People with paralysed legs want to stand and walk at home, in the clinic and on paved paths. Their arms are strong, but their hips, knees and ankles give no force. They need a wearable walking exoskeleton with powered hips and knees, supplied with two forearm crutches for balance. The wearer sits down and stands up with help from his arms. He must get in and out without tools; clinic staff may use tools to set the machine to his body beforehand. A helper walks behind and needs something to catch him by. If power fails, the legs must not fold under him, and the helper must be able to free them.

Clinics buy it for several wearers each. It is a premium product: safety and fit count for more than price.

| Need | Target or limit |
|---|---|
| Wearer's mass | up to 100 kg |
| Hip joint to knee joint | 380 to 470 mm |
| Knee joint to ankle joint | 420 to 480 mm |
| Room between the machine's sides at the hips | 340 to 440 mm |
| Trunk girth | 950 to 1,150 mm |
| Hip movement, from the trunk | 15° back to 90° forward |
| Knee movement | straight to 105° bent |
| Pace on level ground | one step a second |
| Load on one foot | 1,000 N |
| Load on one crutch grip | 1,000 N |
| Helper's pull | 600 N |
| Mass with crutches | at most 28 kg |
| Doorway, crutches drawn in | 800 mm clear, at every fit |
| Walking on one charge | 2 hours |
| Clinics' existing chargers | for 51 V sets, 58.8 V and 2 A |
| Weather | light rain |
| Volume | 60 a year |

## Design

**What the joints have to hold**

The stance knee comes first. Above it stand the wearer and most of the machine: 100 + 28 kg, less about 10 kg of lower leg and its frame, so 1,160 N. With the longest leg in the brief and the knee bent 10°, the knee lies 41 mm off the line from hip to ankle. That needs 1,160 N × 0.041 m = 48 N m for about 60% of each stride, or 37 N m as an effective mean. If the knee gives way to 20°, the offset is 82 mm and I need 96 N m to catch it. At the hip, holding the thigh 30° forward takes about 16 N m for the thigh and 23 N m for what hangs from the knee. One drive can therefore serve all four joints.

A linear actuator across the knee is the slim alternative. On a 40 mm crank that swings through 105°, its lever shrinks to 24 mm at the ends, and 96 N m becomes 4 kN there. A coaxial rotary drive keeps its torque over the whole range. I choose a 69 mm frameless motor of 0.62 N m with a size 20 strain wave gear. The gear's output ring turns, so the reduction is 121: 0.62 × 121 × 0.7 efficiency = 52 N m. I rate the joint at 47 N m, with 110 N m peak. At 4,200 rpm it turns 208° a second. One step a second leaves about 0.4 s to bend the swinging knee 50°, which peaks near 200° a second.

A spring-applied 0.8 N m brake on the motor shaft holds 0.8 × 121 = 97 N m without power. Both joints get the same 120° between stops, so housing, output arm and stop segment are common. The stop's angle on each link sets the range: −17 to +103° at the hip, 0 to 120° at the knee.

**A frame on the outside of the leg**

Frames on both sides of the thigh would share the load, but the inner pair would push the knees apart. I keep the thigh frame outside and pay with a side moment. The middle of the foot lies 63 mm inside the shells' inner face and the gear's bearing 74 mm outside it, so 1,000 N tilts that bearing with 137 N m. It is rated for 187, which the hip's would just exceed with the longest leg set 3° inward. The output arm sees a lever of 153 mm. Its neck, 50 × 13 mm less a cable groove of 11 × 4.5, bears about 130 MPa, which suits 7075-T6.

The thigh telescopes: a rail 40 mm wide and 19 thick slides in a channelled bar, and two M8 screws clamp it. The range is 370 to 490 mm, and 70 mm of rail still lies in the channel at the longest. The shank has slots for 410 to 490 mm. Below the knee, a block brings the frame in beside the calf, with a bar on each side of the ankle.

Powered ankles would help push-off, but the bought parts of one drive weigh about 1.28 kg. Two more would add 2.6 kg at the end of the legs, and I have no mass to spare. A rigid ankle would lift the heel as soon as the shank leans forward. So each ankle is sprung by a strut 68 mm behind its axis. Two equal springs centre the piston: one resists the shank's forward lean, the other lifts the toes in swing. Each is 135 mm long when free, and its room stays under 132 mm, so neither goes slack. I estimate 2.7 N m a degree, and 742 MPa in the wire at every step, or about 800 at the end of travel. The springs are shot-peened for that and need a fatigue test.

The stirrups go inside the shoe. They stand 104 mm across at the ankle and slant in to 76 mm at the heel seat. They are 4 mm S355, because 7075-T6 would crack in a bend of 8 mm inside radius.

**Getting in, and being held**

The calf shell is open to the front. The shin pad is a gate on a hinge: undo its strap and the calf strap, pull one ball lock pin, and the leg goes in. With the shank at its shortest, peak knee torque loads the pad with 110 N m / 0.124 m = 890 N, so its hinge leaf is metal. The thigh cuff takes 110 / 0.21 = 524 N from the hip drive at the shortest thigh. A 7075 bow carries it, and the nylon shell only spreads the load. Belts and corset screw to two metal ribs behind the back.

For hip width, each leg hangs on a 76 × 10 mm slide clamped in a cross beam. The slide lies 212 mm behind the hip axis and 105 above it, measured along the pack. With the trunk upright the pack leans 10° forward, and 1,000 N twists the slide with about 190 N m. It is the frame's weakest piece: at the widest setting I estimate 374 MPa and 3.7° of twist.

**Pack and wires**

Two 25.55 V batteries in series give 51 V and, at 5.7 Ah, 291 Wh. They sit on the back plate with the power and main boards. Each motor has its driver board beside it, so one loom a leg is enough: three bundles of 3.3 mm, which bunch to 7.2 mm and pass the 8 mm bore through the hip drive. At the width slide the loom hangs in a loop between two clips. The slide's clip passes under the fixed one, so 70 mm of travel changes their distance by only about 14 mm. A foam gasket at the pack lid's upper edge and coated boards are meant to deal with rain.

**Making sixty a year**

Injection tools would be spread over 60 of most covers a year, so the covers are printed, mostly with 2.5 mm walls. Those near motors and brake resistor are ASA; thigh covers, cuffs and calf shells are sintered nylon. Large links start as 20 mm 7075 plate and are milled down round their ribs. The back plate has two bent flanges, so it is 5052. Motors, gears, brakes, encoders, batteries, shoe uppers and soles are bought.

Each motor is closed on the bench, then goes into its link, followed by gear, stop segment, output arm, brake, encoder and driver. Legs are joined to the slides before the ribs and back rest close the pelvis. For service, four screws free the pack lid, and a shoe comes off with its two ankle screws, the strut's lower screw and one plug.

**Against the brief**

- Wearer of 100 kg: walking is missed with the steps as drawn. Within 10° of straight the stance knee needs 37 N m effective against 47, but these steps bend it 39° in mid-stance: 1,160 N × 0.137 m = 159 N m against 110. They must be worked out anew with a straighter knee. Rising from a chair is to be tested. At a right angle each knee would need about 530 N × 0.336 m = 178 N m against 110, so the arms must carry a real share.
- Leg lengths: met, 370 to 490 and 410 to 490 mm.
- Several wearers: open for shoes. Only size 45 extra wide is drawn; the clinics have to name the other sizes, which must then be drawn too.
- Hip room: met, 320 to 460 mm between the motor covers. Girth: met at corset, waist belt and hip belt, 930 to 1,200 mm. Each has two straps with spare length; with only one, the hip belt would reach about 1,100 mm, 50 too few.
- Movement: met, hip 17° back and 103° forward, knee 120°.
- Pace: missed with the steps as drawn, which take 8 × 0.2 = 1.6 s each and must be retimed to 1 s. Whether the available 208° a second is enough for that is to be tested.
- 1,000 N on a foot: missed at the hip's bearing with a long leg set 3° inward, so inward splay must stop at 1°: 1,000 N × (0.137 + 1.08 × sin 1°) m = 156 N m, which leaves 31 mm for a load inward of the foot's middle. The stride as drawn has its left leg 2° inward, so its steps have to be worked out anew for that stop, with the toes clear of the floor. Missed too at the width slide, which must get thicker, since 374 MPa at every step would crack 7075-T6; the thickness has to be worked out.
- 1,000 N on a grip: met on paper. The grip stands 67 mm off the tube, which then bears about 145 MPa with its axial load.
- Helper's 600 N: to be tested. Half of it on a 95 mm lever bends the 16 × 2 mm handle tube to 104 MPa, but the M6 screw and the back plate's flange at its lower end have to hold the same moment.
- Mass: missed. I budgeted 25.3 kg, but the links add up to 5.2 + 2 × (3.1 + 4.1 + 2.95 + 1.1 + 0.7) = 29.1 kg, an estimate to be weighed. The links must lose 1.1 kg, and what the changes here add, wherever stress is low.
- Doorway: met, about 775 mm at the widest hips and full splay, which leaves little to spare.
- Two hours: to be tested; it allows 145 W on average.
- Charger: met in volts and amperes, 14 cells in series × 4.2 V = 58.8 V at 2 A. The clinics must still say which plug theirs have, so that the socket can be chosen to fit.
- Loss of power: missed in part. The brakes close and hold one knee up to about 20° of bend, 97 N m against 96, with nothing in hand; deeper, as in the steps as drawn or in rising from a chair, they can slip. They need at least 178 / 121 = 1.5 N m. As 178 N m is above the joint's 110 N m peak, the gear's maker must allow it as a rare load, and the frame must be recalculated for it. A key switch frees them from battery or charger; with both dead there is no release. The key needs a small reserve battery, tested at every start.
- In and out without tools: met, as the wearer opens only buckles, hook and loop, laces and one pull pin a leg.
- Light rain: to be tested, as the drive covers and the pack have vents.
- Volume: met by processes that need no moulds. Price is not costed.

**Next**

The model that follows doesn't have the stronger brakes, the reserve battery, the thicker slide, the shorter splay slots, the walking steps that suit them at one a second with a straighter stance knee, the lighter links, the other shoe sizes or a charging socket to fit the clinics' plug yet; all four steps hold up its release.

1. Choose brakes and reserve battery, then cut power on a loaded, bent knee.
2. Size the slide, shorten the splay slots, work out the walking steps anew, load a foot.
3. Lighten the links, weigh the machine.
4. Ask the clinics for shoe sizes and charger plug, then draw the shoes and choose the socket.

design.py (build123d, millimetres) builds the pieces and their assembly, and ends with product, the parts list, where each made piece names the folder of its shop programs. Part 1 of 4:

FILE: design.py
"""Powered hip and knee exoskeleton with sprung ankles and two forearm crutches.

Leg pieces are drawn about their joint: X forward, Y up, Z outward from the inner face of the shells.
Pack pieces are drawn about the middle of the hip axis: X forward, Y up the pack, Z to the wearer's right.
"""
import functools
import math
from bisect import bisect
from collections import defaultdict
from itertools import accumulate

from build123d import *


# ---------------------------------------------------------------- skeleton
THIGH, SHANK, ANKLE_HEIGHT = 400, 425, 100
HIP_HALF = 170  # half the room between the hip shells
HIP_RANGE, KNEE_RANGE, ANKLE_RANGE, SPLAY_RANGE = (-17, 103), (0, 120), (-15, 20), (-3, 4)
THIGH_RANGE, SHANK_RANGE, HIP_HALF_RANGE = (370, 490), (410, 490), (165, 235)
PACK_LEAN, TRUNK_LEAN, PELVIS_ROLL, PELVIS_X = 20, 10, 2, -52
RIGHT_THIGH, RIGHT_KNEE, LEFT_THIGH = 26, 16, -15
WALL, FIT, PRESS, LEAD_IN, WASHER = 2.5, 0.04, 0.03, 0.4, 1.6

# ---------------------------------------------------------------- drive module of hips and knees
RATIO, RATED_NM, PEAK_NM, MOTOR_RPM = 120, 47, 110, 4200
LINK_IN, LINK_OUT, LINK_RIB, LINK_R, LINK_CORNER = 46, 56, 66, 56, 5.5  # the plate that carries a drive, and its ribs
PARTING = (LINK_IN + LINK_OUT) / 2
GEAR_D, GEAR_IN, GEAR_RIM, GEAR_OUT = 90, 60, 80, 89  # strain wave unit, size 20; its bearing takes 187 N m of tilt, and 1,000 N on one foot give 137
GEAR_CIRCLE, OUTPUT_CIRCLE, GEAR_PILOT, OUTPUT_PILOT, PILOT_HIGH, GEAR_THREAD, SPLINE_D, WAVE_SPAN = 84, 62, 70, 70, 1.5, 7, 51, (80, 87.5)
SEAT_D, FLANGE_D, FLANGE_CIRCLE, FLANGE_ROOM, LEAD_NOTCH = 90, 110, 102, 113, (12, 43)  # the motor's leads pass the link in a round notch
BARREL_D, BARREL_IN, CAP_IN, CAP_CIRCLE, LEAD_HOLE, LEAD_HOLE_Z = 84, 34, 31, 77, 6, 38.3
STATOR_D, ROTOR_BORE, STACK_IN, STACK_OUT = 69, 30, 40.3, 53
BEARING_BORE, BEARING_D, BEARING_WIDE, REAR_BEARING, FRONT_BEARING = 17, 26, 5, 33.7, 58.5  # 6803
BALL_CIRCLE, BALL_D = 21.5, 2.4
BRAKE_D, BRAKE_IN, BRAKE_CIRCLE, DISC_IN = 56, 19, 50, 24
READER_IN, RING_FACE, MOTOR_GRUB, OUTPUT_GRUB, GRUB_LONG = 5, 8.5, 16.5, 6.75, 3  # each encoder ring is held by a set screw
HUB_D, HUB_FLATS, SHAFT_IN, SHAFT_BORE, TUBE_D, TUBE_BORE, TUBE_OUT = 15, 14, 12, 11, 10, 8, 92
TUBE_BUSH = (12, TUBE_D, SHAFT_IN, SHAFT_IN + 8)  # carries the cable tube's inner end, and so the output ring
ARM_IN, ARM_OUT, ARM_R, ARM_DROP, ARM_NECK, ARM_HALF, ARM_WIDE, ARM_END, EAR_OUT = 84, 97, 41.5, 3.5, 10, 25, 31, -139, 87
ARM_SIDE = [(ARM_HALF, 0, 0), (ARM_HALF, -56, 20), (ARM_WIDE, -74, 20), (ARM_WIDE, ARM_END, 4)]
STOP_RING, STOP_OUT, STOP_HOLES, FLANGE_HOLES = (45.5, 55.5), 87, range(-75, 76, 30), range(120, 241, 30)  # six screws hold 290 N m by friction; the arm's flank bears with 105 MPa at peak torque
STOP_SWEEP, STOP_PIN, STOP_NOSE, STOP_SCALLOP = KNEE_RANGE[1] - KNEE_RANGE[0], 4, 7, (20, 42.3)  # a dowel in the link lets the stop segment lie down in one place only
PAD_TOP, CABLE_DROP, LEAD_WELL, LEAD_GROOVE, GROOVE_FLOOR = -95, -89, 46, 11, 92.5
ARM_SCREWS = [(x, y) for x in (-15, 15) for y in (-104, -130)]
ARM_DOWELS, ARM_HOLE, ARM_HOLE_D = [(0, -102), (0, -132)], [(0, -117)], 16
DOWEL_POSITION = 0.02  # the dowel holes' tolerance, so that any rail or block goes on any arm
ARM_EARS = [(x, y) for x in (-37, 37) for y in (-96, -122)]
CAP_D, CAP_SEAT, CAP_FACE = 82, 74, 56
FELT_RING = (15, 9.5, -2, 0)
GEAR_SEAL, OUTPUT_SEAL, SEAL_CORD, SEAL_GROOVE = 74, 53, 1.5, 1.2

# Turned pieces: steps of (diameter, from, to), outside and inside.
HOUSING = ([(BARREL_D, BARREL_IN, LINK_IN), (SEAT_D - FIT, LINK_IN, LINK_OUT), (FLANGE_D, LINK_OUT, GEAR_IN), (GEAR_PILOT - FIT, GEAR_IN, GEAR_IN + PILOT_HIGH), (34, GEAR_IN + PILOT_HIGH, 65.5)],
           [(STATOR_D, BARREL_IN, STACK_OUT), (66, STACK_OUT, FRONT_BEARING), (BEARING_D, FRONT_BEARING, FRONT_BEARING + BEARING_WIDE), (23, FRONT_BEARING + BEARING_WIDE, 65.5)])
MOTOR_CAP = ([(BARREL_D - 0.4, CAP_IN, BARREL_IN), (STATOR_D - FIT, BARREL_IN, 35.2), (33, 35.2, REAR_BEARING + BEARING_WIDE)],
             [(22, CAP_IN, 33), (BEARING_D, 33, REAR_BEARING + BEARING_WIDE)])
MOTOR_SHAFT = ([(HUB_D - FIT, SHAFT_IN, CAP_IN), (BEARING_BORE + 0.01, CAP_IN, REAR_BEARING + BEARING_WIDE), (19.5, REAR_BEARING + BEARING_WIDE, STACK_IN),
                (ROTOR_BORE - FIT, STACK_IN, STACK_OUT), (33, STACK_OUT, 55), (19.5, 55, FRONT_BEARING), (BEARING_BORE + 0.01, FRONT_BEARING, 64), (16.8, 64, WAVE_SPAN[0]), (HUB_D + PRESS, *WAVE_SPAN)],
               [(TUBE_BUSH[0], *TUBE_BUSH[2:]), (SHAFT_BORE, TUBE_BUSH[3], WAVE_SPAN[1])])
LEAD_BUSH = ([(LEAD_HOLE, -7, 0), (8, 0, 1)], [(4.6, -7, 1)])
CABLE_TUBE = ([(TUBE_D - FIT, READER_IN, GEAR_OUT), (TUBE_D + PRESS, GEAR_OUT, TUBE_OUT), (11.6, TUBE_OUT, TUBE_OUT + 1)], [(TUBE_BORE, READER_IN, TUBE_OUT + 1)])

# ---------------------------------------------------------------- shells
# Outlines are corners (x, y, radius, lean); lean is how far the side after that corner draws in toward the face.
POD_IN, SHELL_IN, SHELL_OUT, LID_IN, LID_OUT = -5, 26, 82, 83, 100.5  # widths
GEAR_WINDOW, SEAM, SLEEVE_TOP, SLEEVE_IN, SPIGOT_TOP, LINER_TOP = 113, -192, -78, 22.5, 230, 241
SHROUD, SHROUD_WALL, SHROUD_TOP, SHROUD_END, SHROUD_SCREWS = (-35, -78.5, 56, -29.5, 15), 1.5, -141, -262, [(-23, -147), (23, -147)]  # closes the thigh at its longer settings
HIP_SHELL = [(-234, 29, 14, 10), (-122, 25, 22, 8), (-86, -38, 6, 2), (-64, -20, 4, 2), (-44, -63, 60, 2), (93, -63, 62, 3), (44, 83, 80, 18), (-5, 179, 12, 10), (-45, 167, 40, 14), (-166, 173, 200, 14), (-234, 173, 14, 26)]
HIP_SEAM, SEAM_WIDE, SEAM_DEEP = ((-94, -12), (-60, 24)), 1.5, 0.75  # sets off the fin behind the hip
HIP_DUCT = [(-233, 52, 10), (-182, 52, 10), (-182, 160, 10), (-233, 160, 10)]
THIGH_COVER = [(-65, 63, 62, 8), (-62, -62, 200, 14), (-49, SEAM, 6, 42), (66, SEAM, 6, 10), (62, -70, 200, 8), (63, 63, 62, 8)]
THIGH_SWELL = [(-24, -44, 24, 36), (-24, -164, 40, 32), (54, -164, 30, 36), (56, -44, 24, 26)]
THIGH_SLEEVE = [(-60, SLEEVE_TOP, 10, 8), (-46, SEAM - 30, 4, 0), (67, SEAM - 30, 4, 8), (63.5, SLEEVE_TOP, 10, 3)]
KNEE_SHELL = [(-44, 250, 4, 13), (-44, 176, 200, 13), (-39, 93, 40, 7), (-64, 50, 5, 1), (-46, 39, 3, 1), (-78, 0, 59, 1), (-29, -60, 59, 1), (24, -60, 14, 2), (50, -85, 12, 7), (72, -63, 30, 10), (89, 5, 90, 14),
              (75, 111, 300, 14), (60.5, 176, 100, 13), (60.5, 250, 4, 0)]
KNEE_SWELL = [(-4, 70, 12, 18), (62, 34, 8, 14), (52, 112, 22, 22), (2, 114, 22, 18)]
# Pods over brake, encoder and driver: 38 mm lie free over each power socket, for its mated plug and the bend of its wires
HIP_POD = [(-26, -61, 44, 9), (61, -23, 44, 9), (14, 116, 22, 12), (-93, 116, 22, 9), (-93, 62, 30, 9)]
KNEE_POD = [(-51, -42, 44, 9), (52, -50, 44, 9), (57, 114, 16, 10), (-29, 116, 22, 9)]
POD_VENTS, VENT_SPAN, VENT_WIDE = (-22, -14, -6, 30, 38, 46), (7, 20), 3  # in the pods' front and rear walls, away from the wearer
KNEE_COVER = [(-66, 61, 60, 5), (-48, -146, 7, 4), (43, -152, 7, 5), (68, 61, 60, 5)]
SHANK_COVER_FOOT = [(-47, -85, 8), (-42, -190, 200), (-26, -320, 14), (35, -323, 14), (56, -190, 200), (52, -85, 8)]
SHANK_COVER_TOP = [(-51, -85, 8), (-49, -120, 200), (-45, -144, 8), (41, -149, 8), (46, -120, 200), (48, -85, 8)]
SHANK_COVER_RISE = [(7, 0), (15, 0.08), (24, 0.25), (36, 0.52), (52, 0.8), (68, 0.95), (LID_IN, 1)]  # z, share of the way from foot to top
JOINT_CAP = ([(CAP_SEAT - 0.3, LID_OUT - WALL, LID_OUT), (CAP_D, LID_OUT, LID_OUT + 3), (CAP_FACE, LID_OUT + 3, LID_OUT + 4)], [(CAP_SEAT - 5, LID_OUT - WALL, LID_OUT + 1.5)])
POINTER = [(-8, SEAM + 7, 2), (-5, SEAM - 7, 6), (13, SEAM - 7, 6), (16, SEAM + 7, 2)]
HIP_BOSSES, HIP_FACE_SCREW = [(-100, 124), (-160, 60), (40, 50)], (-188, 100)
KNEE_BOSSES = [(61, 96), (64, 10), (-47, 55)]

# ---------------------------------------------------------------- frame under the shells
BEAM_Y, BEAM_BACK, BEAM_FLOOR, BEAM_HALF, SLIDE_HIGH, SLIDE_THICK, LIP = 105, -226, 9, 130, 76, 10, 6
SLIDE_BACK = BEAM_BACK + BEAM_FLOOR
HIP_ARM_END = SLIDE_BACK + SLIDE_THICK
WIDTH_CLAMPS, SPLAY_SCREWS = (85, 115), (-29, 0, 29)
SLIDE_SLOTS, SLIDE_SLOT_WIDE = [((-147, y), (-133, y)) for y in (-21, 21)], 18  # lighten only the slide's end that stays clamped in the beam at every width
CORNER_FRONT, CORNER_HALF, CORNER_THREAD = -186, 26, 12
HIP_CORNER = [(HIP_ARM_END, -LINK_IN, 1), (CORNER_FRONT, -LINK_IN, 1), (CORNER_FRONT, -27, 2), (HIP_ARM_END + 10, -27, 8), (HIP_ARM_END + 10, 11, 2), (HIP_ARM_END, 11, 1)]
CORNER_SCREWS, SPLAY_CLAMPS = [(-196.5, BEAM_Y + y) for y in (-18, 18)], [(0, -16), (0, 16)]  # with the M5 screws, the M8 clamps hold 350 N m of splay
BEAM_SCREWS = [(z, BEAM_Y + y) for z in (-84, 0, 84) for y in (-28, 28)]
HIP_STOP, KNEE_STOP = 90 + sum(HIP_RANGE) / 2 + PACK_LEAN - TRUNK_LEAN, 90 - sum(KNEE_RANGE) / 2  # opposite the middle of each joint's range
HIP_SEAT, KNEE_SEAT = (HIP_STOP, HIP_STOP - 30), (KNEE_STOP, KNEE_STOP + 60)  # the angles on a link of its stop segment and of its motor's leads
HIP_ARM = [(51, 20, 4), (46, 55, 6), (7, 64, 10), (6, 114, 5), (-66, 114, 40), (-100, 129, 20), (-184, 130, 6), (-190, BEAM_Y + SLIDE_HIGH / 2, 4), (HIP_ARM_END, BEAM_Y + SLIDE_HIGH / 2, 1),
           (HIP_ARM_END, BEAM_Y - SLIDE_HIGH / 2, 1), (-172, BEAM_Y - SLIDE_HIGH / 2, 8), (-164, 53, 6), (-132, 56, 20), (-68, 19, 36), (-62, -14, 30), (-50, -32, 20), (-36, -40, 2)]
HIP_ARM_RIB = [(-215, 79, 0), (-172, 79, 40), (-140, 60, 20), (-128, 40, 0), (-90, -24, 0), (4, -24, 0), (4, 66, 0), (-46, 66, 0), (-72, 56, 12), (-168, 110, 40), (-188, 131, 6), (-215, 131, 0)]  # a beam 31 x 20 takes the roll moment in torsion
HIP_ARM_WINDOW = [(-178, 122, 5.5), (-174, 111, 5.5), (-80, 59, 5.5), (-69, 57, 5.5), (-70, 75, 4), (-61, 75, 4), (-60, 53, 6), (-3, 63, 5.5), (-3, 106, 8), (-68, 106, 40), (-101, 120, 20)]
# The thigh telescopes: a slotted rail runs in the bar's channel, and two screws above the cuff draw it down by a nut plate.
CHANNEL_HALF, CHANNEL_WALL, CHANNEL_FLOOR, CHANNEL_SPAN, THIGH_CLAMPS, KEY_WAY = 20, 10, 51, (68, 262), [(0, 204), (0, 222)], 18
TONGUE_HALF = CHANNEL_HALF + CHANNEL_WALL
RAIL_END, RAIL_STEP, RAIL_OUT, RAIL_FILLET, LEDGE_HALF, LEDGE_END, LEDGE_OUT, RAIL_WINDOW = -298, -157, 70, 4, 27, -153, 74.5, ((-7, -117), (7, -117), 16)
NUT_WIDE, NUT_SEAT, NUT_THICK = 16, 66, 10
THIGH_BAR = [(-36, 39, 2), (-58, 53, 7), (-36, 68, 20), (-TONGUE_HALF, 100, 100), (-TONGUE_HALF, CHANNEL_SPAN[1], 4), (TONGUE_HALF, CHANNEL_SPAN[1], 4), (TONGUE_HALF, 107, 8), (55, 107, 12),
             (68, 100, 6), (66, 84, 20), (57, 68, 20), (60, 36, 30), (73, 8, 8), (48, -24, 4)]
THIGH_BAR_RIB = [(-40, 270, 0), (-40, 30, 0), (-20, 22, 0), (60, 22, 4), (37, 66, 60), (TONGUE_HALF + 1, 100, 60), (TONGUE_HALF + 1, 270, 0)]
THIGH_BAR_WINDOW = [(37, 68, 5.5), (50, 68, 5.5), (55, 96, 5.5), (34, 96, 5.5)]
BLOCK_IN, PLATE_IN, BAR_IN, BAR_HALF = 6, -2, -10, 14
LINK_THREAD, BLOCK_THREAD, BLOCK_DOWEL = 12, 13.5, 10
BAR_BOLTS = (198, 146)  # above the ankle
SHANK_TRAVEL = [end - SHANK for end in SHANK_RANGE]
SHANK_CLAMPS = [(x, y) for x in (-15, 15) for y in (-164, -190)]
SHANK_BLOCK = [(-199, BLOCK_IN, 1), (PAD_TOP, BLOCK_IN, 1), (PAD_TOP, ARM_IN, 1), (ARM_END, ARM_IN, 1), (ARM_END, 64, 8), (-168, 29, 8), (-199, 26, 2)]
SHANK_BLOCK_WINDOW = [(-156, 11, 8), (-100, 11, 8), (-100, 63, 8), (-133, 63, 8), (-156, 35, 8)]
BLOCK_HOLES, BLOCK_HOLE_D = [(-177, 16.5), (-117, 73.5)], 14  # lighten the block between its screws
STRUT_TOP, STRUT_HEEL, STRUT_Z = (-70, -109), (-68, 0), -6.5
SHIN_SCREWS, SHIN_RANGE = [(66, -129), (66, -149)], (-4, 20)  # the shin pad is set fore and aft to the wearer's leg
SHANK_PLATE = [(-25, -90, 4), (-25, -101, 3.5), (-79, -101, 7.5), (-79, -116, 7.5), (-25, -133, 8), (-25, -214, 12), (-15, -242, 30), (-15, -290, 10),
               (15, -290, 10), (15, -232, 30), (62, -158, 14), (94, -158, 5), (94, -120, 5), (68, -120, 10), (52, -104, 10), (25, -104, 3.5), (25, -90, 4)]
SHANK_PLATE_WINDOW = [(31, -148, 5), (50, -148, 5), (50, -124, 5), (31, -124, 5)]

# ---------------------------------------------------------------- ankle, strut and foot
FOOT_Z, STIRRUP_HALF, STIRRUP_THICK, STIRRUP_BEND, STIRRUP_GAP, SOLE, FOOT_PLATE_THICK = -63, 52, 4, 8, 5, 20, 6
STIRRUP_BASE = SOLE + FOOT_PLATE_THICK - ANKLE_HEIGHT
STIRRUP_KNEE, STIRRUP_SLANT = -29, 17  # below the ankle the stirrups slant in, to 76 mm across at the shoe's heel seat
STIRRUP_SEAT = STIRRUP_HALF - (STIRRUP_KNEE - STIRRUP_BASE) * math.tan(math.radians(STIRRUP_SLANT))
FOOT_SETBACK, KNEE_SETBACK = ((STIRRUP_BEND + STIRRUP_THICK) * math.tan(math.radians(angle / 2)) for angle in (90 - STIRRUP_SLANT, STIRRUP_SLANT))
STIRRUP_FLANK = (STIRRUP_KNEE - STIRRUP_BASE) / math.cos(math.radians(STIRRUP_SLANT)) - FOOT_SETBACK - KNEE_SETBACK
BUSH_D, SLEEVE_D, PIN_D, SLEEVE_LONG, PIN_HEAD, PIN_HOLES, ANKLE_PAD = 16, 14, 10, 10.5, 2, [(-6.8, 0), (6.8, 0)], (38, 19, 0, 4)  # 88 mm lie between the pads
OUTER_BAR_TOP, INNER_FACE = 210, 2 * FOOT_Z - BAR_IN
# One side of an ankle bar, up from the ankle: height, half width, radius.
BAR_FOOT = [(-16, 17, 5), (30, 17, 6), (42, 12, 12), (72, 12, 20)]
OUTER_BAR = BAR_FOOT + [(96, 20, 6), (104, 20, 4), (112, BAR_HALF, 8), (OUTER_BAR_TOP, BAR_HALF, 5)]
INNER_BAR = BAR_FOOT + [(88, 21, 4), (102, 21, 4)]
TAB_SCREWS, OUTER_BAR_SCREWS, CALF_STAY = [(0, 66), (-12, 94), (12, 94)], [(0, 128), (0, 174)], (32, 256)
HEAD_SCREW, HEAD_FLUTES, FLUTE_WIDE, FLUTE_DEEP = [(0, 30)], [[(x, 12), (x, 32)] for x in (-9, 9)], 3, 1  # on each bar's joint head, which is in one with its upright
STIRRUP_ROOT, STIRRUP_HEEL, STIRRUP_TOES, STIRRUP_NECK = STIRRUP_KNEE + KNEE_SETBACK, -28, {1: 45, -1: 24}, {1: 28, -1: 20}  # the outer angle's foot reaches forward, as it takes the ankle's moment
STIRRUP_LEG = [(19, -8, 30), (19, 19, 18), (-19, 19, 18)]
STIRRUP_SPUR = [(0, 14, 0), (STRUT_HEEL[0] - 9, 8, 7.5), (STRUT_HEEL[0] - 9, -8, 7.5), (0, -22, 0)]
STIRRUP_SCREWS = [(x, y) for x in (-20, 16) for y in (-14, 14)]
FOOT_PLATE = [(-70, -22, 24), (-30, -33, 60), (140, -45, 60), (208, -24, 22), (208, 24, 22), (140, 45, 60), (-30, 33, 60), (-70, 22, 24)]
TOE_SLOTS, TOE_SLOT_WIDE = [((135, way * y), (end, way * y)) for way in (-1, 1) for y, end in ((16, 192), (30, 156))] + [((122, 0), (152, 0))], 8  # ahead of the ball, where the plate is hardly bent
HEEL_PAD, HEEL_PAD_THICK = [(-66, -21, 20), (-30, -29, 40), (52, -29, 10), (52, 29, 10), (-30, 29, 40), (-66, 21, 20)], 3
SOLE_SENSORS, SOLE_LEAD, SOLE_FORK = [(-45, 0), (115, -24), (115, 24), (170, 0)], (-33, 35), 40
ANKLE_BUSH = ([(21, -1, 0), (BUSH_D + PRESS, 0, 8.8)], [(SLEEVE_D, -1, 8.8)])
# The pin slips through stirrup and sleeve, and ends short of the washer: its screw clamps the stirrup between head and sleeve
ANKLE_PIN = ([(18, -STIRRUP_THICK - PIN_HEAD, -STIRRUP_THICK), (PIN_D - FIT, -STIRRUP_THICK, SLEEVE_LONG - 0.5)], [(6, -STIRRUP_THICK - PIN_HEAD, SLEEVE_LONG - 0.5)])
ANKLE_WASHER = (17, 6.4, 0, 3)
ANKLE_SLEEVE = ([(SLEEVE_D - 0.06, 0, SLEEVE_LONG)], [(PIN_D, 0, SLEEVE_LONG)])
# The strut, up from its heel eye. Two like springs centre its piston in mid-stroke, with the toes 2.5 degrees up: 2.7 N m a degree
STRUT_D, STRUT_BORE, STRUT_TUBE, STRUT_THREAD, STRUT_PITCH, ROD_END_NECK, ROD_D = 30, 26, (28, 273), 27, 1, 18, 12
SPRING_SEATS, PISTON, ROD_LONG, STRUT_STROKE = (37, 264), 6, 153.5, (20.6, 20.3)  # the stroke, in and out, ends the ankle's range
SPRING_D, SPRING_WIRE, SPRING_COILS, SPRING_FREE = 25, 4, 17, 135  # shot-peened, as they work at every step
SPRING_ROOM, RELIEF = (SPRING_SEATS[1] - SPRING_SEATS[0] - PISTON) / 2, (25.5, 2)
PLUG_FLANGE, GLAND_OUT, TUBE_THREAD, SPANNER_HOLE = 23, 278, 11, 2.5
STRUT_PLUG = ([(16, ROD_END_NECK, PLUG_FLANGE), (STRUT_D, PLUG_FLANGE, STRUT_TUBE[0]), (STRUT_THREAD, STRUT_TUBE[0], SPRING_SEATS[0]), (13, SPRING_SEATS[0], SPRING_SEATS[0] + SPRING_ROOM - STRUT_STROKE[0])], [])
STRUT_GLAND = ([(STRUT_THREAD, SPRING_SEATS[1], STRUT_TUBE[1]), (STRUT_D, STRUT_TUBE[1], GLAND_OUT)], [(ROD_D, SPRING_SEATS[1], GLAND_OUT)])
ROD_SHOULDER = PISTON + SPRING_ROOM - STRUT_STROKE[1]
STRUT_ROD = ([(STRUT_BORE - 0.4, 0, PISTON), (16, PISTON, ROD_SHOULDER), (ROD_D - 0.08, ROD_SHOULDER, ROD_LONG)], [(6, ROD_LONG - 20, ROD_LONG)])
STRUT_COLLAR = ([(34, 156, 166)], [(STRUT_D + 0.1, 156, 166)])
# Rings up the shoe: height, heel, toe, half widths at heel, arch and ball. Its soft quarters spread over the stirrups.
SHOE = [(SOLE, -80, 230, 42, 52, 57), (34, -81, 231, 44, 53, 57), (48, -80, 226, 49, 54, 56), (57, -78, 210, 52, 55, 53), (62, -76, 180, 53, 56, 50), (68, -74, 148, 55, 57, 49),
        (80, -71, 121, 57, 58, 48), (95, -68, 101, 57, 58, 46), (112, -66, 83, 57, 58, 42), (128, -65, 66, 57, 58, 38)]
SHOE_SEAMS, SOLE_GROOVE = [((106, 30), (146, 82)), ((-22, 30), (-44, 94))], (12, 14)  # of the vamp and the heel counter
TOE_SPRING = [(110, -2, 0), (250, -2, 0), (250, 16, 0), (180, 2, 300)]
SHOE_COLLAR = [(-100, 90, 0), (-50, 86, 40), (-8, 72, 30), (30, 88, 30), (58, 150, 0), (-100, 150, 0)]

# ---------------------------------------------------------------- cuffs and harness
WEBBING, WEBBING_THICK, LINER = 50, 2, 6
CUFF_CENTRE, CUFF_BORE, CUFF_R, CUFF_WALL, CUFF_HIGH = (12, 160, -72), 82, 88, 3, 76  # cuff and strap are drawn round, for the thigh of a 100 kg wearer
CUFF_ARC, CUFF_LANDS, STRAP_END, THIGH_BUCKLE, THIGH_ANCHOR = (105, 308), (140, 286), -72, 131, -61  # angles from straight ahead, inward
STRAP_FLAT, THIGH_TAIL = 3, 63  # 100 mm of strap lie past the buckle, on the bow
# A metal bow behind the thigh carries the cuff, and deepens toward its two legs on the thigh bar's ribs
BOW_R, BOW_THICK, BOW_TIP, BOW_BACK, BOW_THREAD, BOW_SCREWS = 98, 12, 134, 25, 17, (148, 180, 262)
BOW_LEGS, BOW_SEATS, BOW_WELL = [way * (CHANNEL_HALF + CHANNEL_WALL / 2) for way in (-1, 1)], (10, 15), 9
ANCHOR_SCREWS, BUCKLE_HALF, BUCKLE_FOOT = [(0, -14), (0, 14)], 11, 3
# The calf shell is a U, wide open to the front. Rows: height, x of the round back's centre, its radius. Widths
CALF, CALF_SIDE, CALF_WALL = [(100, 0, 51), (160, -2, 56), (225, 3, 66), (285, 5, 67), (335, 10, 66)], BAR_IN - WEBBING_THICK, 3
CALF_FRONT = [(20, 90, 0), (80, 90, 0), (80, 340, 0), (12, 340, 0), (46, 300, 20), (46, 240, 100), (20, 160, 100)]
CALF_TAB = [(-11, 56, 4), (11, 56, 4), (11, 74, 8), (19, 86, 4), (19, 106, 2), (-19, 106, 2), (-19, 86, 4), (-11, 74, 8)]
CALF_SEAT, CALF_SEAT_R, CALF_SEAT_HIGH = (5, 270, -79), 62, 70
CALF_STRAP_WIDE, CALF_STRAP_FRONT, CALF_STRAP_BEND, CALF_STRAP_IN, CALF_STRAP_ENDS, STRAP_EYE = 38, 50, 30, -122, (-14, -26), 11
SHIN_PAD = [(56, -101, 4), (58, -174, 4), (100, -180, 12), (119, -148, 16), (115, -118, 14), (92, -99, 12)]
SHIN_CENTRE, SHIN_R, SHIN_IN = (12, -139, -79), 60, -150
SHIN_WEBBING, SHIN_STRAP_ENDS, SHIN_ANCHORS, SHIN_BUCKLE = 25, (-30, 104), [(x, SHIN_CENTRE[1]) for x in (74, 92)], (16, SHANK + SHIN_CENTRE[1])
GATE_PIVOT, GATE_LOCK, GATE_OPEN, GATE_PIN, GATE_PLAY = (100, 9), (76, 9), 180, 6, 0.3  # the shin pad is a gate: its two pins, forward and inward
LEAF, LEAF_SPAN, LOCK_SEAT, LOCK_GRIP, LOCK_LONG = (58, -PLATE_IN, 107, 16), (-157, -121), -106, 70, 78  # the lock pin's balls lie in its nose, past its grip length
# Rolled pieces: inner radius, thickness, angle, width.
THIGH_LINER = (CUFF_BORE - LINER, LINER, 146, CUFF_HIGH - 6)
CALF_LINER = (CALF_SEAT_R - 3, 3, 130, CALF_SEAT_HIGH)
SHIN_LINER = (SHIN_R - LINER, LINER, 82, 66)
BELT_BACK, BELT_FRONT, BELT_HALF, BELT_REAR_R, BELT_FRONT_R, BELT_THICK, BELT_GAP = -130, 150, 153, 70, 120, 3, 60
CORSET, WAIST_BELT, HIP_BELT = (196, 345), (138, 190), (8, 80)  # from and to, up the trunk
STRAP_START, BUCKLE_BAR, BUCKLE_BAR_R, STRAP_TAIL, CHEST_STRAP_AT = 12, 24, 2, 65, 312  # tails of 65 degrees, 150 mm, give girths from 930 to 1,200
RIB_Z, RIB_THICK, BELT_ROWS = 70, 10, (45, 164, 240)
BELT_SCREWS = [(way * RIB_Z, up) for way in (-1, 1) for up in BELT_ROWS]
BELT_WASHER, STRAP_WASHER = (20, 5.3, 0, 1.5), (12, 4.3, 0, 1)
BACK_PAD = [(-78, 0, 25), (78, 0, 25), (78, 335, 25), (-78, 335, 25)]

# ---------------------------------------------------------------- pack
PACK_FRONT, PACK_FLOOR, HOOD_SEAM, PANEL_Y, PANEL_X, PANEL_HOLE = BEAM_BACK + WALL, 4.2, 226, 297, -216, 16
PANEL = {"Stop button": 0, "Power button": 33, "Status lamp": 66, "Release switch": -33, "Charging socket": -66}  # to the left of the hood's middle
# Rows up the pack: y, its two sides, front and rear behind the hip axis, fullness, widest line. Widths
PACK = [(-73, -106, 106, 196, 252, (3, 6), 224), (-48, -121, 121, 194, 276, (3, 6), 228), (20, -134, 134, 190, 295, (3, 6), 232), (100, -140, 140, 190, 301, (3.4, 6), 232), (160, -140, 140, 190, 301, (3.4, 6), 232),
        (215, -135, 135, 192, 296, (3, 6), 232), (262, -124, 124, 196, 279, (3, 6), 228), (307, -104, 104, 196, 244, (3, 6), 220)]
PACK_WAIST = [(-150, -80, 0), (-150, 320, 0), (PACK_FRONT, 249, 6), (PACK_FRONT, 14, 6)]
PACK_WINDOW = [(-95, -54, 24), (95, -54, 24), (112, 25, 80), (84, 120, 120), (106, 225, 80), (95, 289, 24), (-95, 289, 24), (-106, 225, 80), (-84, 120, 120), (-112, 25, 80)]
WINDOW_SILL, LID_TOP = -51.6, 278.6
LEDGE_WIDE, LEDGE_THICK, GASKET_WIDE, GASKET_THICK, GASKET_ROOM = 8, 2, 6, 3, 2  # the hood reaches under the lid's edge, where a foam strip keeps rain off the boards
PACK_VENTS = [((-254, -22), (-267, 52)), ((-251, 234), (-247, 262))]
REST_REAR = PACK_FRONT + 0.1
BACK_REST = [(REST_REAR, 246, 2), (REST_REAR, 17, 2), (-192, -23, 6), (-192, -66, 6), (-171, -62, 6), (-149, -92, 8), (-121, -62, 0), (-175, 246, 0)]
REST_HALF, REST_WALL, REST_SCREWS = 138, 1.8, [(way * z, y) for way in (-1, 1) for z, y in ((98, 30), (88, 239))]
PLATE_THICK, PLATE_BEND, FLANGE_HALF, FLANGE_DEEP, FLANGE_SPAN = 5, 6, 120, 32, (60, 140)
PLATE_BACK = BEAM_BACK - PLATE_THICK
BACK_PLATE = [(-107, -2, 16), (-58, -32, 24), (58, -32, 24), (107, -2, 16), (107, 245, 8), (-107, 245, 8)]
PLATE_WINDOWS = [(way * near, low, way * far, high, 8) for way in (-1, 1) for near, far, low, high in ((11, 58, -12, 58), (11, 73, 86, 116), (24, 58, 172, 216))] + [(-11, 162, 11, 198, 8)]
LEAD_HOLES = [(-12, 232), (12, 232)]
GROMMET_HOLE = 14
GROMMET = ([(16.5, -PLATE_THICK - 1.5, -PLATE_THICK), (GROMMET_HOLE, -PLATE_THICK, 0), (16.5, 0, 1.5)], [(10.5, -PLATE_THICK - 1.5, 1.5)])
LID_SCREWS = [(-88, 0), (88, 0), (-60, 234), (60, 234)]
HANDLE_D, HANDLE_WALL, HANDLE_BEND, HANDLE_LAP = 16, 2, 36, 24
HANDLE_PLUG = ([(HANDLE_D - 2 * HANDLE_WALL - 0.1, 0, HANDLE_LAP)], [(6, 0, HANDLE_LAP)])
TIE_AT, TIE_D, TIE_HALF, TIE_SOCKET, TIE_PIN_Z, TIE_PIN_D = (-204, 222), 20, 135, 105, 116, 4  # a tube through both ribs takes the handles' upper ends
HANDLE = [(-244, 99, FLANGE_HALF), (-244, 99, 154), (-272, 103, 215), (-270, 218, 215), (*TIE_AT, 168), (*TIE_AT, TIE_SOCKET)]
# Two ribs stand on the back plate, bridge the cross beam and carry the belts
RIB_FEET, RIB_THREAD = (30, 232), 12.5
RIB_SCREWS = [(way * RIB_Z, y) for way in (-1, 1) for y in RIB_FEET]
RIB_BACK = [(BEAM_BACK, 239, 1), (BEAM_BACK, 223, 1), (-214, 204, 20), (-188, 160, 30), (-184, 76, 20), (-204, 44, 20), (BEAM_BACK, 39, 1), (BEAM_BACK, 21, 1), (-170, 21, 30)]
RIB_FRONT, RIB_WINDOW = (33, 265), [(-203, 30, 4), (-148, 30, 6), (-164, 126, 6), (-179, 126, 6), (-177, 74, 20)]

# ---------------------------------------------------------------- electrics
BOARD_THICK, SPACER, LUG_THICK = 1.6, 3, 3.4
DRIVER_SIZE, DRIVER_HOLES = (76, 64), [(x, y) for x in (-33.5, 33.5) for y in (-20, 20)]
HIP_DRIVER, KNEE_DRIVER = (-32, 90), (16, 82)
DRIVER_PLUGS = {"motor": (1.5, -27), "brake": (-12, -27.5), "encoder": (18.5, -27.5), "bus in": (-30, -4), "bus out": (30, -4), "sole": (-23, -27.5)}
SIGNAL_PLUG_TOP, POWER_PLUG_TOP, MATED_TOP = 8, 12, 19  # over a board's underside: the sockets, and a power socket with its plug in
PACK_BOARD_SIZE, PACK_BOARD_HOLES = (72, 80), [(x, y) for x in (-31.5, 31.5) for y in (-35.5, 35.5)]
MAIN_BOARD, POWER_BOARD = (-60, 182), (60, 182)
MAIN_PLUGS = {"link": (30, 16), "lamp": (-30, 16), "thermistors": (20, -28)}
POWER_PLUGS = {"battery": (-8, -32), "contactor": (-28, -14), "right leg": (-13, 33), "left leg": (13, 33), "link": (-31, 16), "coil": (-31, 1), "stop": (-23, 13), "resistor": (29, -21),
               "charge": (29, 6), "release": (31, 22), "button": (-15, 13)}
BATTERY_PLUG_TOP, BATTERY_PINS = 14, 3.6
LEG_LEAD, LEAD_PITCH, PHASE_LEAD = 3.3, 3.4, 1.8  # a leg's loom is three sleeved bundles: plus, signals, minus
# Under the back rest each loom lies in a service loop, between a clip on the trunk rib and a clip on the width slide; the loop unrolls as the slide is drawn out
BUNCH_R, CLIP_D, CLIP_WIDE, CLIP_BAND, CLIP_THICK, CLIP_REACH = 1.95, 11.2, 12, 9, 1, 11
RIB_CLIP, SLIDE_CLIP = (-196, 190), (-115, -23)  # their screws; the slide's stays within the cross beam at every width
LOOM_Z, LOOM_Y = RIB_Z - (RIB_THICK + CLIP_D) / 2, BEAM_Y + SLIDE_CLIP[1] - CLIP_REACH  # down the rib's inner face; along the slide, under its clamp screws and the hip corner
LOOP_R, LOOP_START, LOOP_TIP = 30, LEAD_HOLES[1][0], 11
LOOP = [(LOOP_START, 242), (LOOP_START, 218), (LOOM_Z, 206), (LOOM_Z, 160), (LOOP_TIP, 119), (LOOP_TIP, LOOM_Y), (HIP_HALF, LOOM_Y)]  # out from the pack's middle, and up
SOLE_PLUG, SOLE_PLUG_D, SOLE_PLUG_SPAN = (-26, 6), 9, (112, 148)  # forward and inward; its ends above the ankle
SOLE_TAIL, SOLE_FREE = 16, 120  # the shoe's lead leaves its plug straight, then is free down to the ankle's height; its slack for the ankle's range bows rearward and inward, clear of the strut
BATTERY, BATTERIES, BATTERY_LUGS = (72, 135, 40), [(-42, 52), (42, 52)], 73
CONTACTOR, CONTACTOR_AT, CONTACTOR_LUGS = (32, 44, 38), (0, 180), 28
RESISTOR, RESISTOR_AT, FUSE_AT, RESISTOR_LUGS = (15, 30, 15), (99, 64), (-99, 64), 20

# ---------------------------------------------------------------- crutches, drawn up Z from the tip
GRIP_AT, CRUTCH_KNEE, CRUTCH_BEND, CRUTCH_BEND_R, FOREARM, GRIP_RISE = 884, 922, 19, 100, 170, 2
UPPER_TUBE, MIDDLE_TUBE, LOWER_TUBE = (25, 1.2, 612), (22, 1.5, 372, 700), (18, 1.5, 50, 540)  # diameter, wall, from, to
FOLD_PIN, HEIGHT_PIN, HEIGHT_PITCH = 660, 440, 25
CRUTCH_TIPS, CRUTCH_GRIPS = [(-49, -556), (580, 330)], [(-74, -352, 862), (268, 170, 813)]
TIP_RING = ([(43, 22, 38)], [(20.2, 22, 38)])
TIP_CORE = (35, 25, 38, 64)  # the housing is cored out above the ring
TUBE_PLAY = 0.3  # of a painted tube in the collar that it slides through
UPPER_COLLAR = ([(29, 604, 628)], [(MIDDLE_TUBE[0] + TUBE_PLAY, 604, UPPER_TUBE[2]), (25.1, UPPER_TUBE[2], 628)])
LOWER_COLLAR = ([(26, 364, 388)], [(LOWER_TUBE[0] + TUBE_PLAY, 364, MIDDLE_TUBE[2]), (22.1, MIDDLE_TUBE[2], 388)])
GRIP_CORE, GRIP_SPAN, ARM_CUFF_R, BUTTON_AT, BUTTON_SEAT = 24, (20, 115), 52, 133, 6
GRIP_HEAD, GRIP_FILLET, GRIP_END, GRIP_BORE, GRIP_EYE = (38, -18, 16), 4, GRIP_SPAN[1] + 8, (19, 26), UPPER_TUBE[0] + 0.25  # 58 MPa in the grip's core with 1,000 N on it
CUFF_KNOB, CUFF_MOUTH = (-9, 5), 32  # the mouth, 49 mm wide, lets the wrist out in a fall


# ================================================================ sketches and lofts
def cross_section(x, y0, y1, z0, z1, n, mid, slope, side):
    """The outline across X at x: y0 to y1 wide at height mid, z0 to z1 high. n: 2 an ellipse, 3 full, 6 nearly square; (above, below) if they differ. Both halves lean in from mid by slope, the draft."""
    y, half, edges = (y0 + y1) / 2, (y1 - y0) / 2, []
    for high, power in zip((z1 - mid, z0 - mid), n if isinstance(n, tuple) else (n, n)):
        if abs(high) < 1e-6:
            edges.append(Edge.make_line((x, y1, mid), (x, y0, mid)))
            continue
        lean = min(slope * abs(high), 0.6 * half)
        turns = [k * math.pi / 400 for k in range(401)]
        rise = [abs(math.sin(t)) ** (2 / power) if 0 < k < 400 else 0 for k, t in enumerate(turns)]
        fine = [Vector(x, y + (half - lean * r) * math.copysign(abs(math.cos(t)) ** (2 / power), math.cos(t)), mid + high * r) for t, r in zip(turns, rise)]
        run = [0, *accumulate((b - a).length for a, b in zip(fine, fine[1:]))]
        spots = [(bisect(run, s := run[-1] * k / 12) - 1, s) for k in range(1, 12)]
        points = [fine[0], *(fine[i] + (fine[i + 1] - fine[i]) * ((s - run[i]) / (run[i + 1] - run[i])) for i, s in spots), fine[-1]]
        ways = [Vector(0, -lean, way * high).normalized() * (run[-1] / 12) for way in (1, -1)]
        edges.append(Edge.make_spline(points, ways, parameters=list(range(13)), scale=False))
    return Wire([edges[side < 0], Edge.make_line((x, y0, mid), (x, y1, mid))] if side else edges)


def rounded(s, depth, how):
    """Rows that close the end s over depth: a "dome", a barrel about "y" or "z" (which narrows at its tip, for draft), or "flat" with an edge of that radius."""
    x, y0, y1, z0, z1, n, mid = s
    y, out = (y0 + y1) / 2, []
    for f in (0.12, 0.2, 0.3, 0.4, 0.5, 0.6, 0.7, 0.8, 0.87, 0.93, 0.97, 0.99, 1):
        fy, fz = {"dome": (f, f), "y": (1, f), "z": (f, 1 - (1 - f) ** 4 * 1.3), "flat": (1, 1)}[how]
        edge = abs(depth) * (1 - f) * (how == "flat")
        out.append((x + depth * (1 - math.sqrt(1 - f * f)), y + (y0 - y) * fy + edge, y + (y1 - y) * fy - edge, mid + (z0 - mid) * fz + edge, mid + (z1 - mid) * fz - edge, n, mid))
    return out


def even(rows):
    """Rows at even steps, on curves that pass through the given ones and never overshoot them: a loft through uneven sections bulges."""
    flat = [(*r[:5], *(r[5] if isinstance(r[5], tuple) else (r[5], r[5])), r[6]) for r in rows]
    steps = [math.hypot(b[0] - a[0], max(abs(v - u) for u, v in zip(a[1:5], b[1:5]))) for a, b in zip(flat, flat[1:])]
    rates = [[(v - u) / h for u, v in zip(a, b)] for a, b, h in zip(flat, flat[1:], steps)]
    slopes = [rates[0], *([2 * p * q / (p + q) if p * q > 0 else 0 for p, q in zip(a, b)] for a, b in zip(rates, rates[1:])), rates[-1]]
    out, count = [], min(max(round(sum(steps) / 15), 20), 40)
    for i in range(count):
        s, k = i * sum(steps) / (count - 1), 0
        while k < len(steps) - 1 and s > steps[k]:
            s, k = s - steps[k], k + 1
        t, h = s / steps[k], steps[k]
        r = [(1 + 2 * t) * (1 - t) ** 2 * a + t * (1 - t) ** 2 * h * p + t * t * (3 - 2 * t) * b + t * t * (t - 1) * h * q for a, b, p, q in zip(flat[k], flat[k + 1], slopes[k], slopes[k + 1])]
        out.append((*r[:5], (r[5], r[6]), r[7]))
    return out


def laid(rows, wall, start, end, past):
    rows = [(*r[:5], r[5] if len(r) > 5 else 2.5, r[6] if len(r) > 6 else (r[3] + r[4]) / 2) for r in rows]
    if wall:
        slope = lambda k, i: (rows[min(k + 1, len(rows) - 1)][i] - rows[max(k - 1, 0)][i]) / (rows[min(k + 1, len(rows) - 1)][0] - rows[max(k - 1, 0)][0])
        rows = [(r[0], *(r[i] + wall * math.hypot(1, slope(k, i)) * (1 if i % 2 else -1) for i in range(1, 5)), *r[5:]) for k, r in enumerate(rows)]
    for way, how in ((1, start), (-1, end)):
        first, rest = (rows[0], rows[1:]) if way > 0 else (rows[-1], rows[-2::-1])
        first = (first[0] + way * (wall if how else -past * bool(wall)), *first[1:])
        rows = ((rounded(first, way * max(how[0] - wall, 1), how[1]) if how else [first]) + rest)[::way]
    return even(rows)


def body(rows, wall=0.0, start=None, end=None, side=0, past=1.0, draft=1.5, at=Plane.XY):
    """A smooth solid along X through rows (x, y0, y1, z0, z1, n, mid); n and mid may be left off; mid = z0 (a flat bottom) is for solid bodies with square or dome ends only.
    start, end: (depth, "dome", "y", "z" or "flat") closes that end inside the first or last x, round or with an edge radius, and the next row lies further in than depth; None cuts it square and leaves it open.
    With wall: the room inside, which runs past an open end. side: 1 or -1 gives only what lies above or below mid; a room then reaches 1 past it, so that a half shell is the one less the other. at: where X, Y and Z lie."""
    rows = [(*r[:6], r[6] - side * bool(wall)) for r in laid(rows, wall, start, end, past)]
    near = [(rows[max(k - 1, 0)], rows[min(k + 1, len(rows) - 1)]) for k in range(len(rows))]
    steep = [min(math.hypot(1, max(abs(b[1] - a[1]), abs(b[2] - a[2])) / (b[0] - a[0])), 4) for a, b in near]
    return Solid.make_loft([at * cross_section(*r, math.tan(math.radians(draft)) * s, side) for r, s in zip(rows, steep)])


def polar(r, angle):
    return r * math.cos(math.radians(angle)), r * math.sin(math.radians(angle))


def around(centre, spots):
    return [(centre[0] + x, centre[1] + y) for x, y in spots]


def bolt_circle(d, count, start=0):
    return [polar(d / 2, start + 360 * k / count) for k in range(count)]


def outline(corners, z=0):
    """A face through corners (x, y, radius); a radius shrinks where its sides are too short for it."""
    points, count = [Vector(c[0], c[1], z) for c in corners], len(corners)
    sides = [points[(k + 1) % count] - points[k] for k in range(count)]
    turns = [math.radians(sides[k - 1].get_angle(sides[k])) for k in range(count)]
    wanted = [c[2] * math.tan(turn / 2) for c, turn in zip(corners, turns)]
    room = [min(1, 0.98 * sides[k].length / max(wanted[k] + wanted[(k + 1) % count], 1e-9)) for k in range(count)]
    arcs = []
    for k, point in enumerate(points):
        reach, before, after = wanted[k] * min(room[k - 1], room[k]), sides[k - 1].normalized(), sides[k].normalized()
        arcs.append((point - before * reach, point + (after - before).normalized() * reach * math.tan(turns[k] / 4), point + after * reach))
    edges = []
    for k, arc in enumerate(arcs):
        edges += [Edge.make_three_point_arc(*arc)] if wanted[k] else []
        edges.append(Edge.make_line(arc[2], arcs[(k + 1) % count][0]))
    return Face(Wire(edges))


def inset(corners, by):
    """The corners of an anticlockwise outline whose sides are moved inward, all alike or each by its own amount."""
    count, moved = len(corners), []
    by = by if isinstance(by, list) else [by] * count
    ways = [(Vector(*corners[(k + 1) % count][:2]) - Vector(*corners[k][:2])).normalized() for k in range(count)]
    for k, (x, y, r, *_) in enumerate(corners):
        turn = ways[k - 1].cross(ways[k]).Z
        mean = (by[k - 1] + by[k]) / 2
        before, after = (by[k - 1], by[k]) if abs(turn) > 0.6 else (mean, mean)
        shift = (ways[k] * before - ways[k - 1] * after) / turn
        moved.append((x + shift.X, y + shift.Y, r - math.copysign(mean, turn) * (r > 40)))
    return moved


def pillow(corners, rim, face, wall=0, lean=None, fullness=2.6):
    """A crowned solid from its outline at z = rim to a smaller flat face. With wall: the room inside it, open at the rim."""
    way = math.copysign(1, face - rim)
    rim, face, rings = rim - way * bool(wall), face - way * wall, []
    for angle in (0, 10, 24, 40, 56, 70, 82):
        across, up = (v ** (2 / fullness) for v in polar(1, angle))
        last_across, last_up = (v ** (2 / fullness) for v in polar(1, 82))
        leans = [wall + (c[3] if lean is None else lean) * (1 - across) / (1 - last_across) for c in corners]
        rings.append(outline(inset(corners, leans), rim + (face - rim) * up / last_up).outer_wire())
    return Solid.make_loft(rings)

def contour(steps, inside=False, open_ends=(True, True)):
    """Points (r, z) along turned steps, with a lead-in chamfer on each outer corner."""
    way, points = -1 if inside else 1, []
    for k, (d, start, end) in enumerate(steps):
        for z, along, other, is_open in ((start, 1, k - 1, open_ends[0]), (end, -1, k + 1, open_ends[1])):
            drop = way * (d - steps[other][0]) / 2 if 0 <= other < len(steps) else is_open
            edge = min(LEAD_IN, max(drop, 0), (end - start) * 0.3)
            points += [(d / 2 - way * edge, z), (d / 2, z + along * edge)][::along] if edge else [(d / 2, z)]
    return [p for k, p in enumerate(points) if k == 0 or math.dist(p, points[k - 1]) > 1e-6]


def half_section(outside, inside=()):
    """The half section of a turned piece, to be revolved about Z."""
    start, end = outside[0][1], outside[-1][2]
    bore = [(0, start), (0, end)]
    if inside:
        through = (inside[0][1] == start, inside[-1][2] == end)
        bore = [(0, start), (0, inside[0][1])] * (not through[0]) + contour(inside, True, through) + [(0, inside[-1][2]), (0, end)] * (not through[1])
    return profile(contour(outside) + bore[::-1])


def profile(points):
    """A face through points (r, z) or (r, z, corner radius), to be revolved about Z."""
    return Plane.XZ * outline([(*p, 0)[:3] for p in points])


def disc(d, x=0, y=0):
    return Pos(x, y) * Face(Wire.make_circle(d / 2))


def oblong(x0, y0, x1, y1, r=0):
    return outline([(x0, y0, r), (x1, y0, r), (x1, y1, r), (x0, y1, r)])


def slot(a, b, wide):
    a, b = Vector(*a), Vector(*b)
    along = (b - a).normalized() * wide / 2
    side = Vector(-along.Y, along.X)
    return Face(Wire([Edge.make_line(a - side, b - side), Edge.make_three_point_arc(b - side, b + along, b + side),
                      Edge.make_line(b + side, a + side), Edge.make_three_point_arc(a + side, a - along, a - side)]))


def sector(r0, r1, start, end, round_ends=False):
    """A part of a ring between two radii and two angles."""
    mid, edges = (start + end) / 2, []
    for r in (r0, r1):
        edges.append(Edge.make_three_point_arc(polar(r, start), polar(r, mid), polar(r, end)))
    for angle, way in ((start, -90), (end, 90)):
        tip = Vector(*polar((r0 + r1) / 2, angle)) + Vector(*polar((r1 - r0) / 2, angle + way))
        edges.append(Edge.make_three_point_arc(polar(r0, angle), tip, polar(r1, angle)) if round_ends else Edge.make_line(polar(r0, angle), polar(r1, angle)))
    return Face(Wire(edges))


ACROSS = Plane(origin=(0, 0, 0), x_dir=(0, 0, -1), z_dir=(1, 0, 0))  # sketches seen from the front: (left, up), raised forward
LEVEL = Plane(origin=(0, 0, 0), x_dir=(1, 0, 0), z_dir=(0, 1, 0))  # sketches seen from above: (forward, inward), raised upward


def pad(sketch, start, end, plane=Plane.XY, mode=Mode.ADD):
    """Extrudes one face or several between two heights over a plane, in the part that is being built."""
    faces = sketch if isinstance(sketch, list) else [sketch]
    extrude([plane.offset(start) * face for face in faces], amount=end - start, dir=plane.z_dir, mode=mode)


def pocket(sketch, start, end, plane=Plane.XY):
    pad(sketch, start, end, plane, Mode.SUBTRACT)


def bosses(spots, d, start, end, plane=Plane.XY):
    pad([disc(d, *spot) for spot in spots], start, end, plane)


def holes(spots, d, start, end, plane=Plane.XY):
    pocket([disc(d, *spot) for spot in spots], start, end, plane)


def countersinks(spots, d, z, way=1, deep=None):
    """Cones of 90 degrees, d across at height z, in a face that looks along way."""
    deep = deep or d / 2 - 1
    for x, y in spots:
        revolve(Pos(x, y) * profile([(0, z), (d / 2, z), (d / 2 - deep, z - way * deep), (0, z - way * deep)]), Axis((x, y, 0), (0, 0, 1)), mode=Mode.SUBTRACT)


def turned(steps):
    with BuildPart() as piece:
        revolve(half_section(*steps), Axis.Z)
    return piece.part


def tube(d, bore, start, end):
    with BuildPart() as piece:
        with BuildSketch(Plane.XY.offset(start)):
            Circle(d / 2)
            Circle(bore / 2, mode=Mode.SUBTRACT)
        extrude(amount=end - start)
    return piece.part


def other_hand(right, about=Plane.YZ):
    with BuildPart() as left:
        mirror(right, about)
    return left.part


CENTRE, OVER = [(0, 0)], Rot(0, 180, 0)
GEAR_SCREWS, OUTPUT_SCREWS = bolt_circle(GEAR_CIRCLE, 12, 15), bolt_circle(OUTPUT_CIRCLE, 16, 180 / 16 - 90)[1:-1]  # the leads' groove takes the place of two output screws
STOP_SCREWS, FLANGE_SCREWS, STOP_DOWEL = ([polar(FLANGE_CIRCLE / 2, angle) for angle in angles] for angles in (STOP_HOLES, FLANGE_HOLES, [0]))
FLANGE_PATTERN = bolt_circle(FLANGE_CIRCLE, 24)  # one housing fits the screws and dowel of all four links
CAP_SCREWS, BRAKE_SCREWS = bolt_circle(CAP_CIRCLE, 4, 45), bolt_circle(BRAKE_CIRCLE, 3, 30)


# ================================================================ shells and covers
def insert_bosses(spots, start, end):
    """Bosses under an outer shell's face, bored for M3 heat-set inserts."""
    bosses(spots, 9, start, end)
    holes(spots, 4, start, start + 6.5)


def screw_wells(spots, face, seat):
    """Wells in an inner cover, down which M3 screws reach a floor that lies on the frame."""
    bosses(spots, 11, face, seat)
    holes(spots, 7, face - 30, seat - 2)
    holes(spots, 3.4, seat - 2, seat)


def motor_pod(corners, wall=0):
    return pillow(corners, SHELL_IN + 4, POD_IN, wall, fullness=3)


def pod_vents():
    pocket([slot(*((-z, y) for z in VENT_SPAN), VENT_WIDE) for y in POD_VENTS], -100, 100, ACROSS)


def splay_key_holes():
    holes([(-PARTING, BEAM_Y + y) for y in SPLAY_SCREWS], 15, -240, -226, ACROSS)


@functools.cache
def make_hip_shell_right():
    with BuildPart() as shell:
        add(pillow(HIP_SHELL, PARTING, SHELL_OUT))
        add(pillow(HIP_SHELL, PARTING, SHELL_OUT, WALL), mode=Mode.SUBTRACT)
        holes(CENTRE, GEAR_WINDOW, GEAR_IN, LID_IN)
        insert_bosses(HIP_BOSSES, LINK_OUT, SHELL_OUT - 1)
        bosses([HIP_FACE_SCREW], 14, LINK_RIB, SHELL_OUT - 1)
        holes([HIP_FACE_SCREW], 4.5, LINK_RIB, SHELL_OUT)
        holes([HIP_FACE_SCREW], 9, SHELL_OUT - 4, SHELL_OUT)
        pocket(slot(*HIP_SEAM, SEAM_WIDE), SHELL_OUT - SEAM_DEEP, LID_IN)
        splay_key_holes()
    return shell.part


@functools.cache
def make_hip_liner_right():
    """The hip shell's inner half, with the motor's pod and a duct round the width slide"""
    with BuildPart() as cover:
        add(pillow(HIP_SHELL, PARTING, SHELL_IN, lean=5))
        add(motor_pod(HIP_POD))
        pad(outline(HIP_DUCT), -16, SHELL_IN + 16)
        add(pillow(HIP_SHELL, PARTING, SHELL_IN, WALL, lean=5), mode=Mode.SUBTRACT)
        add(motor_pod(HIP_POD, WALL), mode=Mode.SUBTRACT)
        pocket(outline(inset(HIP_DUCT, WALL)), -16, SHELL_IN + 14)
        pod_vents()
        screw_wells(HIP_BOSSES, SHELL_IN + 0.5, LINK_IN)
        holes(around((0, BEAM_Y), SPLAY_CLAMPS), 18, -240, -226, ACROSS)
        splay_key_holes()
    return cover.part


@functools.cache
def make_thigh_cover_right():
    with BuildPart() as cover:
        add(pillow(THIGH_COVER, LID_IN, LID_OUT))
        add(pillow(THIGH_SWELL, LID_OUT - 8, LID_OUT + 6, fullness=1.35))  # rises to a ridge along the thigh
        add(pillow(THIGH_COVER, LID_IN, LID_OUT, WALL), mode=Mode.SUBTRACT)
        holes(CENTRE, CAP_SEAT, LID_IN, LID_OUT + 1)
        insert_bosses(ARM_EARS, EAR_OUT, LID_OUT - 1.5)
        pad(oblong(-11, SEAM + 2, 19, SEAM + 10), LID_IN, LID_IN + 5)
        pocket(outline(inset(POINTER, -0.2)), LID_IN + 2, LID_OUT)
    return cover.part


@functools.cache
def make_thigh_sleeve_right():
    """The upper thigh's inner half; the knee shell slides in its open end."""
    with BuildPart() as sleeve:
        add(pillow(THIGH_SLEEVE, LID_IN, SLEEVE_IN, fullness=3))
        add(pillow(THIGH_SLEEVE, LID_IN, SLEEVE_IN, WALL, fullness=3), mode=Mode.SUBTRACT)
        pocket(oblong(-80, SEAM - 40, 80, SEAM), 0, LID_OUT)
        pocket(thigh_slot(KEY_WAY), 0, LINK_IN)  # for the key that sets the thigh's length
        screw_wells(ARM_EARS, SLEEVE_IN + 1, ARM_IN)
    return sleeve.part


@functools.cache
def make_thigh_shroud_right():
    """A tube round the thigh rail, on which the knee shell slides when it has left the sleeve"""
    x0, y0, x1, y1, r = SHROUD
    wall, leg_top = SHROUD_WALL, CUFF_CENTRE[1] + BOW_THICK / 2 - THIGH_RANGE[0]
    with BuildPart() as shroud:
        pad(oblong(*SHROUD), SHROUD_END, SHROUD_TOP, LEVEL)
        pocket(oblong(x0 + wall, y0 + wall, x1 - wall, y1 - wall, r - wall), SHROUD_END, SHROUD_TOP, LEVEL)
        pocket(oblong(x0, SHROUD_END, x1, SHROUD_END + 8), 0, LINK_IN)  # clears the knee's driver
        pocket([slot((x, SHROUD_END), (x, leg_top), CHANNEL_WALL + 1.5) for x in BOW_LEGS] + [slot((0, SHROUD_END), (0, SHROUD_TOP), KEY_WAY)], 0, LINK_IN)
        bosses(SHROUD_SCREWS, 9, LEDGE_OUT, -y0)
        holes(SHROUD_SCREWS, 6.4, LEDGE_OUT + 2, -y0)
        holes(SHROUD_SCREWS, 3.4, LEDGE_OUT, LEDGE_OUT + 2)
    return shroud.part


@functools.cache
def make_knee_shell_right():
    with BuildPart() as shell:
        add(pillow(KNEE_SHELL, PARTING, SHELL_OUT))
        add(pillow(KNEE_SWELL, SHELL_OUT - 4, SHELL_OUT + 5, fullness=1.7))
        add(pillow(KNEE_SHELL, PARTING, SHELL_OUT, WALL), mode=Mode.SUBTRACT)
        pocket(oblong(-80, SPIGOT_TOP, 80, 270), 0, LID_OUT)
        holes(CENTRE, GEAR_WINDOW, GEAR_IN, LID_IN)
        insert_bosses(KNEE_BOSSES, LINK_OUT, SHELL_OUT - 1)
    return shell.part


def thigh_slot(wide):
    """The way that the two clamp screws travel along the upper thigh."""
    (_, low), (_, high) = THIGH_CLAMPS
    return slot((0, low - THIGH_RANGE[1]), (0, high - THIGH_RANGE[0]), wide)


@functools.cache
def make_knee_liner_right():
    """The lower thigh's inner half, with the motor's pod and a slot for the key that sets the length"""
    sides = [(x, y, r, max(lean, 5)) for x, y, r, lean in KNEE_SHELL]
    with BuildPart() as cover:
        add(pillow(sides, PARTING, SHELL_IN))
        add(motor_pod(KNEE_POD))
        add(pillow(sides, PARTING, SHELL_IN, WALL), mode=Mode.SUBTRACT)
        add(motor_pod(KNEE_POD, WALL), mode=Mode.SUBTRACT)
        pocket(oblong(-80, LINER_TOP, 80, 270), 0, LID_OUT)
        pocket(slot(*THIGH_CLAMPS, KEY_WAY), 20, LINK_IN)
        pocket([Pos(x, CUFF_CENTRE[1]) * oblong(-7.5, -BOW_THICK / 2 - 0.5, 7.5, BOW_THICK / 2 + 0.5, 1) for x in BOW_LEGS], 0, LINK_IN)
        pod_vents()
        screw_wells(KNEE_BOSSES, SHELL_IN + 1.5, LINK_IN)
    return cover.part
